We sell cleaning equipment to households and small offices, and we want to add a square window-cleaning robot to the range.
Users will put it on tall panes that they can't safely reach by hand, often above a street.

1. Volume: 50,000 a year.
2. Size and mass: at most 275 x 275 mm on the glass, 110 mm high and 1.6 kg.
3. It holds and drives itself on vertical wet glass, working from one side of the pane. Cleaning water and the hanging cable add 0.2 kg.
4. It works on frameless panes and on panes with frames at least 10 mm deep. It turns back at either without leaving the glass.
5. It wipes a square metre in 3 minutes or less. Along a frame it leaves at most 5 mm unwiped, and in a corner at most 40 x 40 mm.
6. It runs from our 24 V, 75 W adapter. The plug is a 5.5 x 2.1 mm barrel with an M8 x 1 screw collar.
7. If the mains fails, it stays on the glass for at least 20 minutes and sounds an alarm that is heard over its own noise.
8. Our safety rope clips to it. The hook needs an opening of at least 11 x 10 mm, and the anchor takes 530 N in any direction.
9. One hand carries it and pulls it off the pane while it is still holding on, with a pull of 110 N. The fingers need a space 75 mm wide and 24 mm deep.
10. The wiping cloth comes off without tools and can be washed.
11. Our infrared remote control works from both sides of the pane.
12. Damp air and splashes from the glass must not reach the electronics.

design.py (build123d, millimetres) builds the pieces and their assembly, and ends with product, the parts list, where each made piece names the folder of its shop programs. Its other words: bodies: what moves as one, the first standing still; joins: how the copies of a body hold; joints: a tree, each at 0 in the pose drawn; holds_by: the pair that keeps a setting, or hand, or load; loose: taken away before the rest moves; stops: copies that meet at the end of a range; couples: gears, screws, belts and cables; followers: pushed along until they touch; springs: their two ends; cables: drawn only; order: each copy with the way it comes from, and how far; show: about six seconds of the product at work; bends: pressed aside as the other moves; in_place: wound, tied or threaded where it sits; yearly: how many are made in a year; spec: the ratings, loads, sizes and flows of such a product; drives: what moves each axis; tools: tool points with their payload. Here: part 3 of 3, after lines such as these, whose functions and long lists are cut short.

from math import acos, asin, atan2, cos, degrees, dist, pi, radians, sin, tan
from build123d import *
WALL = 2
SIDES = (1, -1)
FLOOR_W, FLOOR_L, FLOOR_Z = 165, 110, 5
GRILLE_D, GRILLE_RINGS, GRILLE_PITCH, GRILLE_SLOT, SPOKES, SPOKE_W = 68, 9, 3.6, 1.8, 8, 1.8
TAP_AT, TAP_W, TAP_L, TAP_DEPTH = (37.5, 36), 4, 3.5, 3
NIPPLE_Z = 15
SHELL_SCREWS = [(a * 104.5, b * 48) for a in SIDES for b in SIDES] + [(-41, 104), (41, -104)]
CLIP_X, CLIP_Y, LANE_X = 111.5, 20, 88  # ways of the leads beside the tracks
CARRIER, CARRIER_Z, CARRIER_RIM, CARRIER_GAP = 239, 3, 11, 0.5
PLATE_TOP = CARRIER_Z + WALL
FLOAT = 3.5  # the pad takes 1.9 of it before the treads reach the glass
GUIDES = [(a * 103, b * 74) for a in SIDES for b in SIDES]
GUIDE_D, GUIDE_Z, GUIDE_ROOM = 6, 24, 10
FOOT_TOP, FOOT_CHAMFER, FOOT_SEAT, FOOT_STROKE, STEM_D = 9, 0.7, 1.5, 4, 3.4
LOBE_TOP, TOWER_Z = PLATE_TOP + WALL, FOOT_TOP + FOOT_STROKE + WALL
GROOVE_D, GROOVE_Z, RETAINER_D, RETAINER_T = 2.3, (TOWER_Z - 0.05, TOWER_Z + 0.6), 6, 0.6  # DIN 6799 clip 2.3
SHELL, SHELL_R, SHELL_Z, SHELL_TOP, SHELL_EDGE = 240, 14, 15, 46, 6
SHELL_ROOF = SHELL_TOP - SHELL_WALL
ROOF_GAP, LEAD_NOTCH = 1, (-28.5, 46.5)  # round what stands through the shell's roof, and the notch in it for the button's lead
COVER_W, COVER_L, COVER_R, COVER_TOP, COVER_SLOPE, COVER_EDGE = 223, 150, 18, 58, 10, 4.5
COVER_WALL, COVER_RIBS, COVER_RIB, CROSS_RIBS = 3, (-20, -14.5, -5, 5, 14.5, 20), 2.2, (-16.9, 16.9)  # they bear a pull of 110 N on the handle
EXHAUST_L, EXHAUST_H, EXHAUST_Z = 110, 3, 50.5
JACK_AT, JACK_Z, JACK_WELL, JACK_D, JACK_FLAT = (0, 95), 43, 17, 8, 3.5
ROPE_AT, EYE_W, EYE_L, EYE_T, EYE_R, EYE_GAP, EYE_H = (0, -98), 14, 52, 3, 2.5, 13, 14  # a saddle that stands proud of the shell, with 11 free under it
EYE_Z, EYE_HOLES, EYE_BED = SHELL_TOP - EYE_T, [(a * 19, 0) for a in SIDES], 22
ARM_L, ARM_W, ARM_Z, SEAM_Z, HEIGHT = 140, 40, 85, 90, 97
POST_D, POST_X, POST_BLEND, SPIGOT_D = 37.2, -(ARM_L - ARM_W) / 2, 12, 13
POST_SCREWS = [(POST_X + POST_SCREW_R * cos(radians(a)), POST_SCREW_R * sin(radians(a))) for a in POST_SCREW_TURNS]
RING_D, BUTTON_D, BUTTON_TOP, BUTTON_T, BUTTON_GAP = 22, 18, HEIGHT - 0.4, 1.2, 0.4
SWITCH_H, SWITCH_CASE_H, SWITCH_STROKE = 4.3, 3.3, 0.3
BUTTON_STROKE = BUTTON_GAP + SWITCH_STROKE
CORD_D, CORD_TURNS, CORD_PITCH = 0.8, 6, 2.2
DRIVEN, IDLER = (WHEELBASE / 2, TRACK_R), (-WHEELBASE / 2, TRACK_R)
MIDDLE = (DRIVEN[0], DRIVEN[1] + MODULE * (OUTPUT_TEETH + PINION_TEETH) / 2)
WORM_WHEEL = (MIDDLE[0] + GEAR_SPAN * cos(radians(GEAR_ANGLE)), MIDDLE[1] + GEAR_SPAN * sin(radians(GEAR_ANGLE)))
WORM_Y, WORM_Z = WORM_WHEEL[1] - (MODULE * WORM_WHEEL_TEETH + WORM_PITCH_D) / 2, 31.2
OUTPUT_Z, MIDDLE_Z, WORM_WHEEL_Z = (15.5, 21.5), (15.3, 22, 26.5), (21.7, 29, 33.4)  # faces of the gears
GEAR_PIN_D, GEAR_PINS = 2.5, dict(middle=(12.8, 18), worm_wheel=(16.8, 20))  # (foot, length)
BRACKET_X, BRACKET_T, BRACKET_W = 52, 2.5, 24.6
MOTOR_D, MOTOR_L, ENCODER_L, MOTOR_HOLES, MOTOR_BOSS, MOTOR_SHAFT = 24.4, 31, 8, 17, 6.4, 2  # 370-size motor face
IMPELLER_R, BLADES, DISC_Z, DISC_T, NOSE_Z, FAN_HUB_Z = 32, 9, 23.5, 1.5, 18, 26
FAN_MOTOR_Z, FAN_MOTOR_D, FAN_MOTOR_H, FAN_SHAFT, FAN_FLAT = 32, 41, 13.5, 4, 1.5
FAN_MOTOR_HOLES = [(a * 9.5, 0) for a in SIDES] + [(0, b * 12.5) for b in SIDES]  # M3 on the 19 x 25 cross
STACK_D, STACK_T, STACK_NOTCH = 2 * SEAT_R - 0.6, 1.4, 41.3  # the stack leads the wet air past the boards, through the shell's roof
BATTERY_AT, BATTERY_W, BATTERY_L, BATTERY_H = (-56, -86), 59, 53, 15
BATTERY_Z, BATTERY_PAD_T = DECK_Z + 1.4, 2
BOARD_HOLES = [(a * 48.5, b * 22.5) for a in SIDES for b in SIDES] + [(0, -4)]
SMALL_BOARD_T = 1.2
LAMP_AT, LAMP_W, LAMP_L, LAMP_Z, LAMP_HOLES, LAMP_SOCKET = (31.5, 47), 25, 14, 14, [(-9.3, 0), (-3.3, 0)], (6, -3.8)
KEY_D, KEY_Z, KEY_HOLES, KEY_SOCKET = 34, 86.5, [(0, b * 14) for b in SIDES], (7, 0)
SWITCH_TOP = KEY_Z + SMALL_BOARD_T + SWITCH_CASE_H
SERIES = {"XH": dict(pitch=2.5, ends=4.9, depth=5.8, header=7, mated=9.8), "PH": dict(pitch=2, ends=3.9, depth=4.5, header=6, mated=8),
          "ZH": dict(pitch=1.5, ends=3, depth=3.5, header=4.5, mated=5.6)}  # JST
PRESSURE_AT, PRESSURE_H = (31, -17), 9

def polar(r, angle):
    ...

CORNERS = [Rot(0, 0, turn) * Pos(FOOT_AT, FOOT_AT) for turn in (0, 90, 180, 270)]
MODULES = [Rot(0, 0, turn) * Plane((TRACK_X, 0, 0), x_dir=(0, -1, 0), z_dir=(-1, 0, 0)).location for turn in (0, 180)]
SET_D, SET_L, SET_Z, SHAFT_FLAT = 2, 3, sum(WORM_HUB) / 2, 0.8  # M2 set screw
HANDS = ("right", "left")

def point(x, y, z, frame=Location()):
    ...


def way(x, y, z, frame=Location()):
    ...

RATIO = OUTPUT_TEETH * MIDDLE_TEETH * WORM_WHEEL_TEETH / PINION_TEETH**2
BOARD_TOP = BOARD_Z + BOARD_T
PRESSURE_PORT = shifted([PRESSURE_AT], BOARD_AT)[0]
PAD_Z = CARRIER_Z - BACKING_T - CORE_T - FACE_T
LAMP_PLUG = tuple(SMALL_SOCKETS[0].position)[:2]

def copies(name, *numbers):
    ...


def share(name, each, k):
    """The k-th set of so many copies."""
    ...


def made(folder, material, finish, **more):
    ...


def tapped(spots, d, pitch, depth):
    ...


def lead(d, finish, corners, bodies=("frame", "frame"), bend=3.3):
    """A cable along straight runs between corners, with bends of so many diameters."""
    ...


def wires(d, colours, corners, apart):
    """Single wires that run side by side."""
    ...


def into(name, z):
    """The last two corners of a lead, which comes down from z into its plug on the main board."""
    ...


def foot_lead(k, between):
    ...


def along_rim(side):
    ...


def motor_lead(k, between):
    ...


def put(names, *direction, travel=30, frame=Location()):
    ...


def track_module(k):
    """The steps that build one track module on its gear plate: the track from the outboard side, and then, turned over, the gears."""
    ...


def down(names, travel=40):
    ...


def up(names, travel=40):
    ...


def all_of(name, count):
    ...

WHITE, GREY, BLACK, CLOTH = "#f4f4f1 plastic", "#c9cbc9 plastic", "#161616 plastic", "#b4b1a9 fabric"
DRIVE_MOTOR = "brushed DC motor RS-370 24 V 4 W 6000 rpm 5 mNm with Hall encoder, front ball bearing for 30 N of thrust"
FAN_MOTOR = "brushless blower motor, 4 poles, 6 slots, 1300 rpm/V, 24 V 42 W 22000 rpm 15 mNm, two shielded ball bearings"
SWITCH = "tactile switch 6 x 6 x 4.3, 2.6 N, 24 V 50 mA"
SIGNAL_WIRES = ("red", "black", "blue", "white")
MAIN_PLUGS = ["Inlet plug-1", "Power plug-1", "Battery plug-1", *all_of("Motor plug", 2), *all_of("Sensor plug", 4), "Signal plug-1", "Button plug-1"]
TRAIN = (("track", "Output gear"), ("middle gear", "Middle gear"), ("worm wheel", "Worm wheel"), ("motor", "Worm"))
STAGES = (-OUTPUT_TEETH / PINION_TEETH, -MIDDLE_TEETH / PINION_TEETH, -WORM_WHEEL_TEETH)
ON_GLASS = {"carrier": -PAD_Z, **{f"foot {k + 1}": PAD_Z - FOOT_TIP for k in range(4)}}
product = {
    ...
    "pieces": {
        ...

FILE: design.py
        "Button board": made("button_board", "FR4", "green"),
        **{name: {"bought": "overlock stitching, polyester thread", "material": "fabric", "finish": "#c2c0ba fabric", "grams": grams}
           for name, grams in (("Outer seam", 3), ("Inner seam", 2))},
        "Track cord": {"bought": f"nylon tension cord {CORD_D}", "material": "fabric", "finish": "black fabric", "grams": 0.7},
        "Drive motor": {"bought": DRIVE_MOTOR, "finish": "zinc steel", "grams": 40, "threads": tapped([(0, b * MOTOR_HOLES / 2) for b in SIDES], 3, 0.5, 4)},
        "Drive rotor": {"bought": DRIVE_MOTOR, "finish": "steel", "grams": 19},
        "Fan stator": {"bought": FAN_MOTOR, "finish": "copper", "grams": 48, "threads": tapped(FAN_MOTOR_HOLES, 3, 0.5, 4)},
        "Fan rotor": {"bought": FAN_MOTOR, "finish": "steel", "grams": 38,
                      "threads": [{"male": True, "d": 3, "pitch": 0.5, "from": [0, 0, NOSE_Z - FAN_MOTOR_Z + 0.6], "to": [0, 0, NOSE_Z - FAN_MOTOR_Z - 5.5]}]},
        "Battery": {"bought": "lithium-ion battery pack 4S 14.8 V 800 mAh with protection board and NTC thermistor", "finish": "blue plastic", "grams": 90},
        "Foot sensor": {"bought": "slotted optical sensor 3.3 V, 5 mm slot, with plug", "finish": BLACK, "material": "PC", "grams": 1.5},
        "Switch": {"bought": SWITCH, "finish": BLACK, "grams": 0.3},
        "Switch plunger": {"bought": SWITCH, "finish": BLACK, "grams": 0.05},
        "Power socket": {"bought": "screw-locking DC panel socket 5.5 x 2.1, 30 V 5 A, M8 x 1", "finish": "nickel", "material": "brass C360", "grams": 4,
                         "threads": [{"male": True, "d": JACK_D, "pitch": 1, "from": [0, 0, 0], "to": [0, 0, -9]}]},
        "Socket washer": {"bought": "ISO7089 M8"},
        "Socket nut": {"bought": "ISO4035 M8x1"},
        **{name: {"bought": f"JST {kind} keyed header and plug, {amps} A", "finish": "white plastic", "material": "PA6", "grams": 0.6} for name, kind, amps in (
            ("Inlet plug", "XH 2-way", 3), ("Power plug", "XH 3-way", 3), ("Battery plug", "XH 4-way", 3),
            ("Motor plug", "PH 6-way", 2), ("Sensor plug", "PH 3-way", 2), ("Signal plug", "PH 4-way", 2), ("Button plug", "ZH 6-way", 1))},
        "Bush": {"bought": "oil-filled sintered bronze bush 4 x 7 x 3, ISO 2795", "material": "sintered bronze", "finish": "bronze", "grams": 0.5},
        "Foot clip": {"bought": f"DIN6799 {GROOVE_D}"},
        "Worm screw": {"bought": f"ISO4026 M{SET_D}x{SET_L}"},
        **{name: {"bought": f"hardened and ground dowel pin ISO 8734, {GEAR_PIN_D} x {length}", "material": "bearing steel 100Cr6", "finish": "steel", "grams": 0.7}
           for name, (_, length) in zip(("Middle pin", "Worm wheel pin"), GEAR_PINS.values())},
        "Stop washer": {"bought": "large washer ISO 7093 M3, 3.2 x 9 x 0.8", "material": "mild steel S235", "finish": "zinc steel", "grams": 0.35},
        "Impeller washer": {"bought": "ISO7089 M3"},
        "Impeller nut": {"bought": "ISO10511 M3"},
        "Fan screw": {"bought": "TAPPING 2.9x13"},
        "Eye screw": {"bought": "TAPPING 4.2x25"},
        "Plate screw": {"bought": "TAPPING 2.2x9.5"},
        **{f"{use} screw": {"bought": "TAPPING 2.9x9.5"} for use in ("Shell", "Cover", "Handle", "Stop", "Module", "Clamp")},
        **{f"{use} screw": {"bought": "TAPPING 2.2x6.5"} for use in ("Cap", "Button board", "Bumper", "Sensor", "Gear cover", "Main board", "Lamp board")},
        # These and the worm's set screw are bought with a locking patch, which is not drawn
        "Drive motor screw": {"bought": "ISO7045 M3x6"},
        "Fan motor screw": {"bought": "ISO7045 M3x5"},
    },
    "bodies": {
        "frame": ["Chassis-1"],
        "pad": ["Pad backing-1", "Pad core-1", "Pad face-1", "Outer seam-1", "Inner seam-1"],
        "carrier": ["Carrier-1", *all_of("Bumper screw", 8),
                    *[c for name in ("Stop washer", "Stop screw", "Bumper", "Foot sensor", "Sensor screw", "Hook strip", "Foot spring") for c in all_of(name, 4)]],
        **{f"foot {n}": [f"Foot-{n}", f"Foot clip-{n}"] for n in (1, 2, 3, 4)},
        **{f"{hand} {body}": members for k, hand in enumerate(HANDS) for body, members in (
            ("track", [f"Drive axle-{k + 1}", f"Output gear-{k + 1}", f"Wheel-{2 * k + 1}", f"Wheel flange-{2 * k + 1}"]),
            ("idler", [f"Idler axle-{k + 1}", f"Wheel-{2 * k + 2}", f"Wheel flange-{2 * k + 2}"]),
            ("middle gear", [f"Middle gear-{k + 1}"]), ("worm wheel", [f"Worm wheel-{k + 1}"]), ("motor", [f"{part}-{k + 1}" for part in ("Drive rotor", "Worm", "Worm screw")]))},
        "fan": ["Fan rotor-1", "Impeller-1", "Shroud-1", "Impeller washer-1", "Impeller nut-1"],
        "button": ["Button-1"],
        "switch": ["Switch plunger-1"],
    },
    "joins": [
        ["Window-1", "Chassis-1", "glue"], ["Label-1", "Chassis-1", "glue"], ["Carrier seal-1", "Chassis-1", "press"], ["Shroud-1", "Impeller-1", "weld"],
        ["Post plug-1", "Handle-1", "press"],
        *[[foam, "Chassis-1", "glue"] for foam in ("Battery pad-1", "Fan gasket-1", *all_of("Track gasket", 2))],  # self-adhesive
        *[[strip, "Carrier-1", "glue"] for strip in all_of("Hook strip", 4)],
        ["Pad core-1", "Pad backing-1", "glue"], ["Pad face-1", "Pad core-1", "glue"],
        *[[seam, "Pad face-1", "sew"] for seam in ("Outer seam-1", "Inner seam-1")],  # the stitches go through all three layers and are drawn as a bead
        *[[f"Foot clip-{n}", f"Foot-{n}", "snap"] for n in (1, 2, 3, 4)],
        *[[bush, f"{seat}-{k + 1}", "press"] for k in (0, 1) for half, seat in enumerate(("Track hood", "Gear plate")) for bush in share("Bush", 2, 2 * k + half)],
        *[[f"{pin}-{n}", f"Gear plate-{n}", "press"] for n in (1, 2) for pin in ("Middle pin", "Worm wheel pin")],
        *[[wheel, f"{shaft}-{k + 1}", "press"] for k in (0, 1) for wheel, shaft in zip(share("Wheel", 2, k), ("Drive axle", "Idler axle"))],
        ["Impeller-1", "Fan rotor-1", "press"],
        *[[f"Track-{n}", f"Track cord-{n}", "overmould"] for n in (1, 2)],
        # Only the headers are soldered; each is drawn as one piece with the plug that pulls out of it
        *[[plug, "Main board-1", "solder"] for plug in MAIN_PLUGS],
        ["Signal plug-2", "Lamp board-1", "solder"], ["Button plug-2", "Button board-1", "solder"], ["Switch-1", "Button board-1", "solder"],
    ],
    "joints": [
        *[{"name": f"{hand} {body}", "type": "hinge", "on": "frame", "moves": f"{hand} {body}", "at": point(*at, module), "axis": way(*axis, module)}
          for hand, module in zip(HANDS, MODULES) for body, at, axis in (
              ("track", (*DRIVEN, 0), (0, 0, 1)), ("idler", (*IDLER, 0), (0, 0, 1)), ("middle gear", (*MIDDLE, MIDDLE_Z[1]), (0, 0, 1)),
              ("worm wheel", (*WORM_WHEEL, WORM_Z), (0, 0, 1)), ("motor", (BRACKET_X, WORM_Y, WORM_Z), (1, 0, 0)))],
        {"name": "fan", "type": "hinge", "on": "frame", "moves": "fan", "at": point(0, 0, FAN_MOTOR_Z), "axis": way(0, 0, -1)},
        {"name": "carrier", "type": "slide", "on": "frame", "moves": "carrier", "at": point(0, 0, CARRIER_Z), "axis": way(0, 0, 1), "range": [0, FLOAT]},
        # The pad's loops stick in the hooks of the four strips, and it is peeled off for washing; hooks and loops are not drawn
        {"name": "pad", "type": "slide", "on": "carrier", "moves": "pad", "at": point(0, 0, CARRIER_Z), "axis": way(0, 0, -1), "range": [0, 20], "loose": True},
        *[{"name": f"foot {k + 1}", "type": "slide", "on": "carrier", "moves": f"foot {k + 1}", "at": point(0, 0, FOOT_TOP, corner), "axis": way(0, 0, 1),
           "range": [0, FOOT_STROKE]} for k, corner in enumerate(CORNERS)],
        {"name": "button", "type": "slide", "on": "frame", "moves": "button", "at": point(POST_X, 0, HEIGHT), "axis": way(0, 0, -1), "range": [0, BUTTON_STROKE]},
        {"name": "switch", "type": "slide", "on": "frame", "moves": "switch", "at": point(POST_X, 0, SWITCH_TOP), "axis": way(0, 0, -1), "range": [0, SWITCH_STROKE],
         "holds_by": ["Switch plunger-1", "Switch-1"]},
    ],
    "stops": [
        {"joint": "carrier", "at": 0, "between": ["Stop washer-1", "Chassis-1"]}, {"joint": "carrier", "at": FLOAT, "between": ["Carrier-1", "Chassis-1"]},
        *[{"joint": f"foot {n}", "at": at, "between": [f"{part}-{n}", "Carrier-1"]} for n in (1, 2, 3, 4) for at, part in ((0, "Foot clip"), (FOOT_STROKE, "Foot"))],
        {"joint": "button", "at": 0, "between": ["Button-1", "Light ring-1"]}, {"joint": "button", "at": BUTTON_STROKE, "between": ["Button-1", "Switch plunger-1"]},
        {"joint": "switch", "at": SWITCH_STROKE, "between": ["Switch plunger-1", "Switch-1"]},
    ],
    "followers": [{"joint": "switch", "between": ["Switch plunger-1", "Button-1"], "toward": -1}],
    "couples": [
        *[{"follows": f"{hand} {body}", "drive": f"{hand} {last_body}", "ratio": ratio, "between": [f"{gear}-{k + 1}", f"{last_gear}-{k + 1}"]}
          for k, hand in enumerate(HANDS) for (last_body, last_gear), (body, gear), ratio in zip(TRAIN, TRAIN[1:], STAGES)],
        *[{"follows": f"{hand} idler", "drive": f"{hand} track", "between": copies("Wheel", 2 * k + 2, 2 * k + 1), "belt": f"Track-{k + 1}"} for k, hand in enumerate(HANDS)],
    ],
    # Fan: the blade tips run at 74 m/s, for 3 kPa and 112 N. The square inside the seal's lip, 181 x 181, puts 98 N of that on the chassis;
    #   the carrier's springs and the seal pass 13 N back, so the tracks are pressed on with 85 N and the pad with 27 N.
    #   On the battery it runs at four fifths of its speed, for 1.9 kPa, and takes 22 W; with 3 W for logic and alarm the pack lasts 28 minutes.
    # Tracks: 5 mN m x 175 x 0.36, greased, gives 0.3 N m at 34 rpm, which is 17 N at 63 mm/s each; the driver's 0.44 A limit gives 0.8 N m.
    #   Climbing asks 23 N of the two, a friction of 0.27: 15 N of weight and cable, 8 N to drag the pad.
    #   A turn, which lasts a second or two, asks 14 N of the climbing track, and 22 N (0.39 N m) with its scrub.
    #   Against a frame a track's pull rises from 12 N to 21 N before it slips (friction 0.5); its current and the inertial sensor's jolt tell the controller.
    "drives": [
        *[{"joint": f"{hand} track", "by": [f"Drive motor-{k + 1}", f"Drive rotor-{k + 1}"], "rated": 0.3, "peak": 0.8, "speed": round(6000 * 6 / RATIO)} for k, hand in enumerate(HANDS)],
        {"joint": "fan", "by": ["Fan stator-1", "Fan rotor-1"], "rated": 0.015, "peak": 0.02, "speed": 22000 * 6},
    ],
    "tools": [{"on": "Pad face-1", "at": point(0, -90, PAD_Z), "payload_kg": 0.2}],  # the water in the pad, and the hanging cable and rope taken at the same point
    "springs": [
        *[{"copy": f"Carrier spring-{k + 1}", "from": ["carrier", point(*at, PLATE_TOP)], "to": ["frame", point(*at, GUIDE_Z - WALL)]} for k, at in enumerate(GUIDES)],
        *[{"copy": f"Foot spring-{k + 1}", "from": [f"foot {k + 1}", point(0, 0, FOOT_SEAT, corner)], "to": ["carrier", point(0, 0, TOWER_Z - WALL, corner)]}
          for k, corner in enumerate(CORNERS)],
        {"copy": "Button spring-1", "from": ["frame", point(POST_X, 0, SWITCH_TOP)], "to": ["button", point(POST_X, 0, BUTTON_TOP - BUTTON_T)]},
    ],
    "bends": [["Carrier seal-1", "Carrier-1"]],

    # Rails: VIN, 24 V 3 A from the adapter through the power socket, J1 and the fuse F1.
    #   VBAT, 14.8 V 2 A from the pack through J2 and the fuse F2; the charger U7 fills it at 0.27 A to 16.76 V, and reads the pack's thermistor itself.
    #   VBUS, the higher of these two through D1 and D2, 3 A; the switch Q3 parts the pack from it when the robot is off. +3V3, 0.7 A from VBUS through U2.
    # Fan: 1.75 A from VBUS, 2 A in each phase and 2.7 A at most, at 733 Hz; bridge U5 (8 A), commutated without sensors by U9; three wires to J3.
    #   No stop and no drive fault cuts it.
    # Track motors: 0.17 A, 0.44 A at most, H-bridges U3 and U4; two wires and a four-core encoder lead each to J4 and J5. The worms are their brakes.
    # Foot sensors: +3V3, three-core leads to J8 to J11, an input each.
    # Button, its lamps and the upper remote receiver: J6. A press turns Q3 on, the next switches both H-bridges off, a long one off the pane lets Q3 go.
    # Floor lamp and lower remote receiver: J7. Vacuum: silicone tube from the tap to U8. Inertial sensor: U6, on the main board. All three boards are varnished.
    # Alarm on mains loss: magnetic sounder BZ1, 90 dB at 10 cm, 0.2 A in pulses from +3V3 through Q5.
    "cables": [
        *wires(1.6, ("black", "red"), [(JACK_AT[0] + 3, JACK_AT[1], JACK_Z - 10.5), (14, 94, JACK_Z - 10.5), (26, 92, 39), (72, 92, 39), (72, 104, 39), (20, 104, 39), *into("inlet", 39)], (1.6, 0, 1.6)),
        *wires(1.4, ("red", "white", "black"), [(-76, -66, BATTERY_Z + BATTERY_H), (-76, -66, 37), (-LANE_X, -50, 37), (-LANE_X, 62, 37), (-60, 62, 41.3), (-18, 62, 41.3), *into("battery", 39)], (1.5, -1.5, 0)),
        *wires(1.4, ("yellow", "green", "blue"), [(0, FAN_MOTOR_D / 2, FAN_MOTOR_Z + 2), (0, 26, FAN_MOTOR_Z + 2), (0, 33.5, STACK_NOTCH + 1), (0, 44, STACK_NOTCH + 1), *into("fan", 38)], (2, 0, 0)),
        *motor_lead(0, [(17.5, -87, WORM_Y), (17.5, -68, WORM_Y), (17.5, -68, 41.3), (60, -68, 41.3), (LANE_X, -64, 37), (LANE_X, 60, 37), (48, 60, 37)]),
        *motor_lead(1, [(-16, 87, WORM_Y + 3), (-6, 83, 37)]),
        # A flat cable of six cores, down the post, under the cover's ribs and through the notch in the shell's roof
        lead(1, "grey plastic", [(POST_X + KEY_SOCKET[0], 0, KEY_Z - SERIES["ZH"]["mated"]), (POST_X + KEY_SOCKET[0], 0, 74), (POST_X, 0, 63), (POST_X, 0, SHELL_TOP + 0.65),
                                 (LEAD_NOTCH[0], 24, SHELL_TOP + 0.65), (LEAD_NOTCH[0], LEAD_NOTCH[1] - 4, SHELL_TOP + 0.65), (LEAD_NOTCH[0], LEAD_NOTCH[1] + 3.5, SHELL_ROOF - 0.7),
                                 (LEAD_NOTCH[0], 81, SHELL_ROOF - 0.7), (34, 81, SHELL_ROOF - 0.7), (34, 73, SHELL_ROOF - 0.7), (-7, 73, SHELL_ROOF - 0.7), (-7, 69, 36), *into("button", 33)]),
        *wires(0.9, SIGNAL_WIRES, [(*LAMP_PLUG, LAMP_Z + SMALL_BOARD_T + SERIES["PH"]["mated"]), (*LAMP_PLUG, 34), *into("lamp", 34)], (1.4, 0, 0)),
        foot_lead(0, []),
        foot_lead(1, [(-80, 93, 36), (-45, 94.5, 36)]),
        foot_lead(2, [*along_rim(-1), (-70, 74, 35), (-55, 93, 33), (-35, 93.5, 33)]),
        foot_lead(3, along_rim(1)),
        # A silicone tube 2 x 4; it is pushed over both nipples and drawn from tip to tip
        lead(4, "clear", [(*TAP_AT, NIPPLE_Z), (*TAP_AT, 40.8), (*PRESSURE_PORT, 40.8), (*PRESSURE_PORT, BOARD_TOP + PRESSURE_H)], bend=3.05),
    ],
    "order": [
        {"put": ["Chassis-1"]}, down(["Window-1", *all_of("Track gasket", 2), "Fan gasket-1", "Battery pad-1"]), up("Carrier seal-1"),
        *track_module(0), *track_module(1), down(all_of("Module screw", 8)),
        down("Fan seat-1"),
        {"group": "fan", "steps": [
            {"put": ["Motor mount-1"]}, down(["Fan stator-1", "Fan rotor-1"]), up(all_of("Fan motor screw", 4)),
            {"group": "impeller", "steps": [{"put": ["Impeller-1"]}, up("Shroud-1")]}, up("@impeller"), up("Impeller washer-1"), up("Impeller nut-1")]},
        # The fan is spun up on its mount and balanced to G6.3 (0.14 g mm) by milling the impeller's ring through a vent
        down("@fan"), down(all_of("Fan screw", 4)),
        {"group": "carrier", "steps": [
            {"put": ["Carrier-1"]}, down(all_of("Bumper", 4)), down(all_of("Bumper screw", 8)), up(all_of("Foot spring", 4)), up(all_of("Foot", 4)),
            *[put(f"Foot clip-{k + 1}", -1, 1, 0, travel=12, frame=corner) for k, corner in enumerate(CORNERS)],
            down(all_of("Foot sensor", 4)), down(all_of("Sensor screw", 4)), down(all_of("Carrier spring", 4))]},
        up("@carrier"), down(all_of("Stop washer", 4)), down(all_of("Stop screw", 4)),
        {"group": "lamp board", "steps": [{"put": ["Lamp board-1"]}, down("Signal plug-2")]}, down("@lamp board"), down(all_of("Lamp board screw", 2)),
        {"group": "main board", "steps": [{"put": ["Main board-1"]}, down(MAIN_PLUGS)]}, down("@main board"), down(all_of("Main board screw", len(BOARD_HOLES))),
        down("Battery-1"), down("Battery clamp-1"), down(all_of("Clamp screw", 2)),
        {"group": "top", "steps": [
            {"put": ["Handle cap-1"]}, up("Light ring-1"), up("Button-1"), up("Button spring-1"),
            {"group": "button board", "steps": [{"put": ["Button board-1"]}, down(["Switch-1", "Switch plunger-1"]), up("Button plug-2")]},
            up("@button board"), up(all_of("Button board screw", 2)), up("Handle-1"), up(all_of("Cap screw", 2)), up("Post plug-1"),
            up("Raised cover-1"), up(all_of("Handle screw", len(POST_SCREWS))), up("Shell-1"), up(all_of("Cover screw", 4)), down("Power socket-1"), up("Socket washer-1"), up("Socket nut-1")]},
        # The inlet's and the button's leads are plugged in with the top held 120 above its place; their loops then fold over the main board
        down("@top", 120), down("Rope eye-1"), down(all_of("Eye screw", 2)), up(all_of("Shell screw", len(SHELL_SCREWS))), up([*all_of("Hook strip", 4), "Label-1"]),
        {"group": "pad", "steps": [{"put": ["Pad backing-1"]}, up("Pad core-1"), up("Pad face-1"), {"put": ["Outer seam-1", "Inner seam-1"], "in_place": "threaded"}]},
        up("@pad"),
    ],
    "show": [
        {"move": {"button": BUTTON_STROKE}, "seconds": 0.3},
        {"move": {"button": 0, "fan": 1080, **ON_GLASS}, "seconds": 1},
        {"move": {"fan": 3600, "right track": 360, "left track": -360}, "seconds": 1.8, "steady": True},
        {"move": {"fan": 4000, "foot 1": 0, "foot 2": 0}, "seconds": 0.3, "steady": True},
        {"move": {"fan": 4900, "right track": 240, "left track": -240, **ON_GLASS}, "seconds": 0.6, "steady": True},
        {"move": {"fan": 6400, "right track": 450, "left track": -30}, "seconds": 1.1, "steady": True},
        {"move": {"fan": 7900, "right track": 660, "left track": -240}, "seconds": 1.1, "steady": True},
    ],
    "spec": {"size": [250, 250, 100], "grams": 1360, "volts": 24, "watts": 75, "run_hours": 0.33,
             "flows": [{"of": "air", "bar": 0.03, "in": point(*polar((GRILLE_D - GRILLE_SLOT) / 2, 180 / SPOKES), FLOOR_Z + 1), "out": point(COVER_W / 2 - COVER_WALL, 0, EXHAUST_Z)}],
             "loads": [*[{"on": "Rope eye-1", "newtons": 530, "way": way(*pull), "at": point(*ROPE_AT, EYE_Z + EYE_H)}
                         for pull in ((0, -1, 0), (1, 0, 0), (0, 0, 1))],  # a fall of 1 m into 2 m of rope, at any heading
                       {"on": "Handle-1", "newtons": 110, "way": way(0, 0, 1), "at": point(15, 0, ARM_Z)}]},  # pulled off the pane with the fan running
}
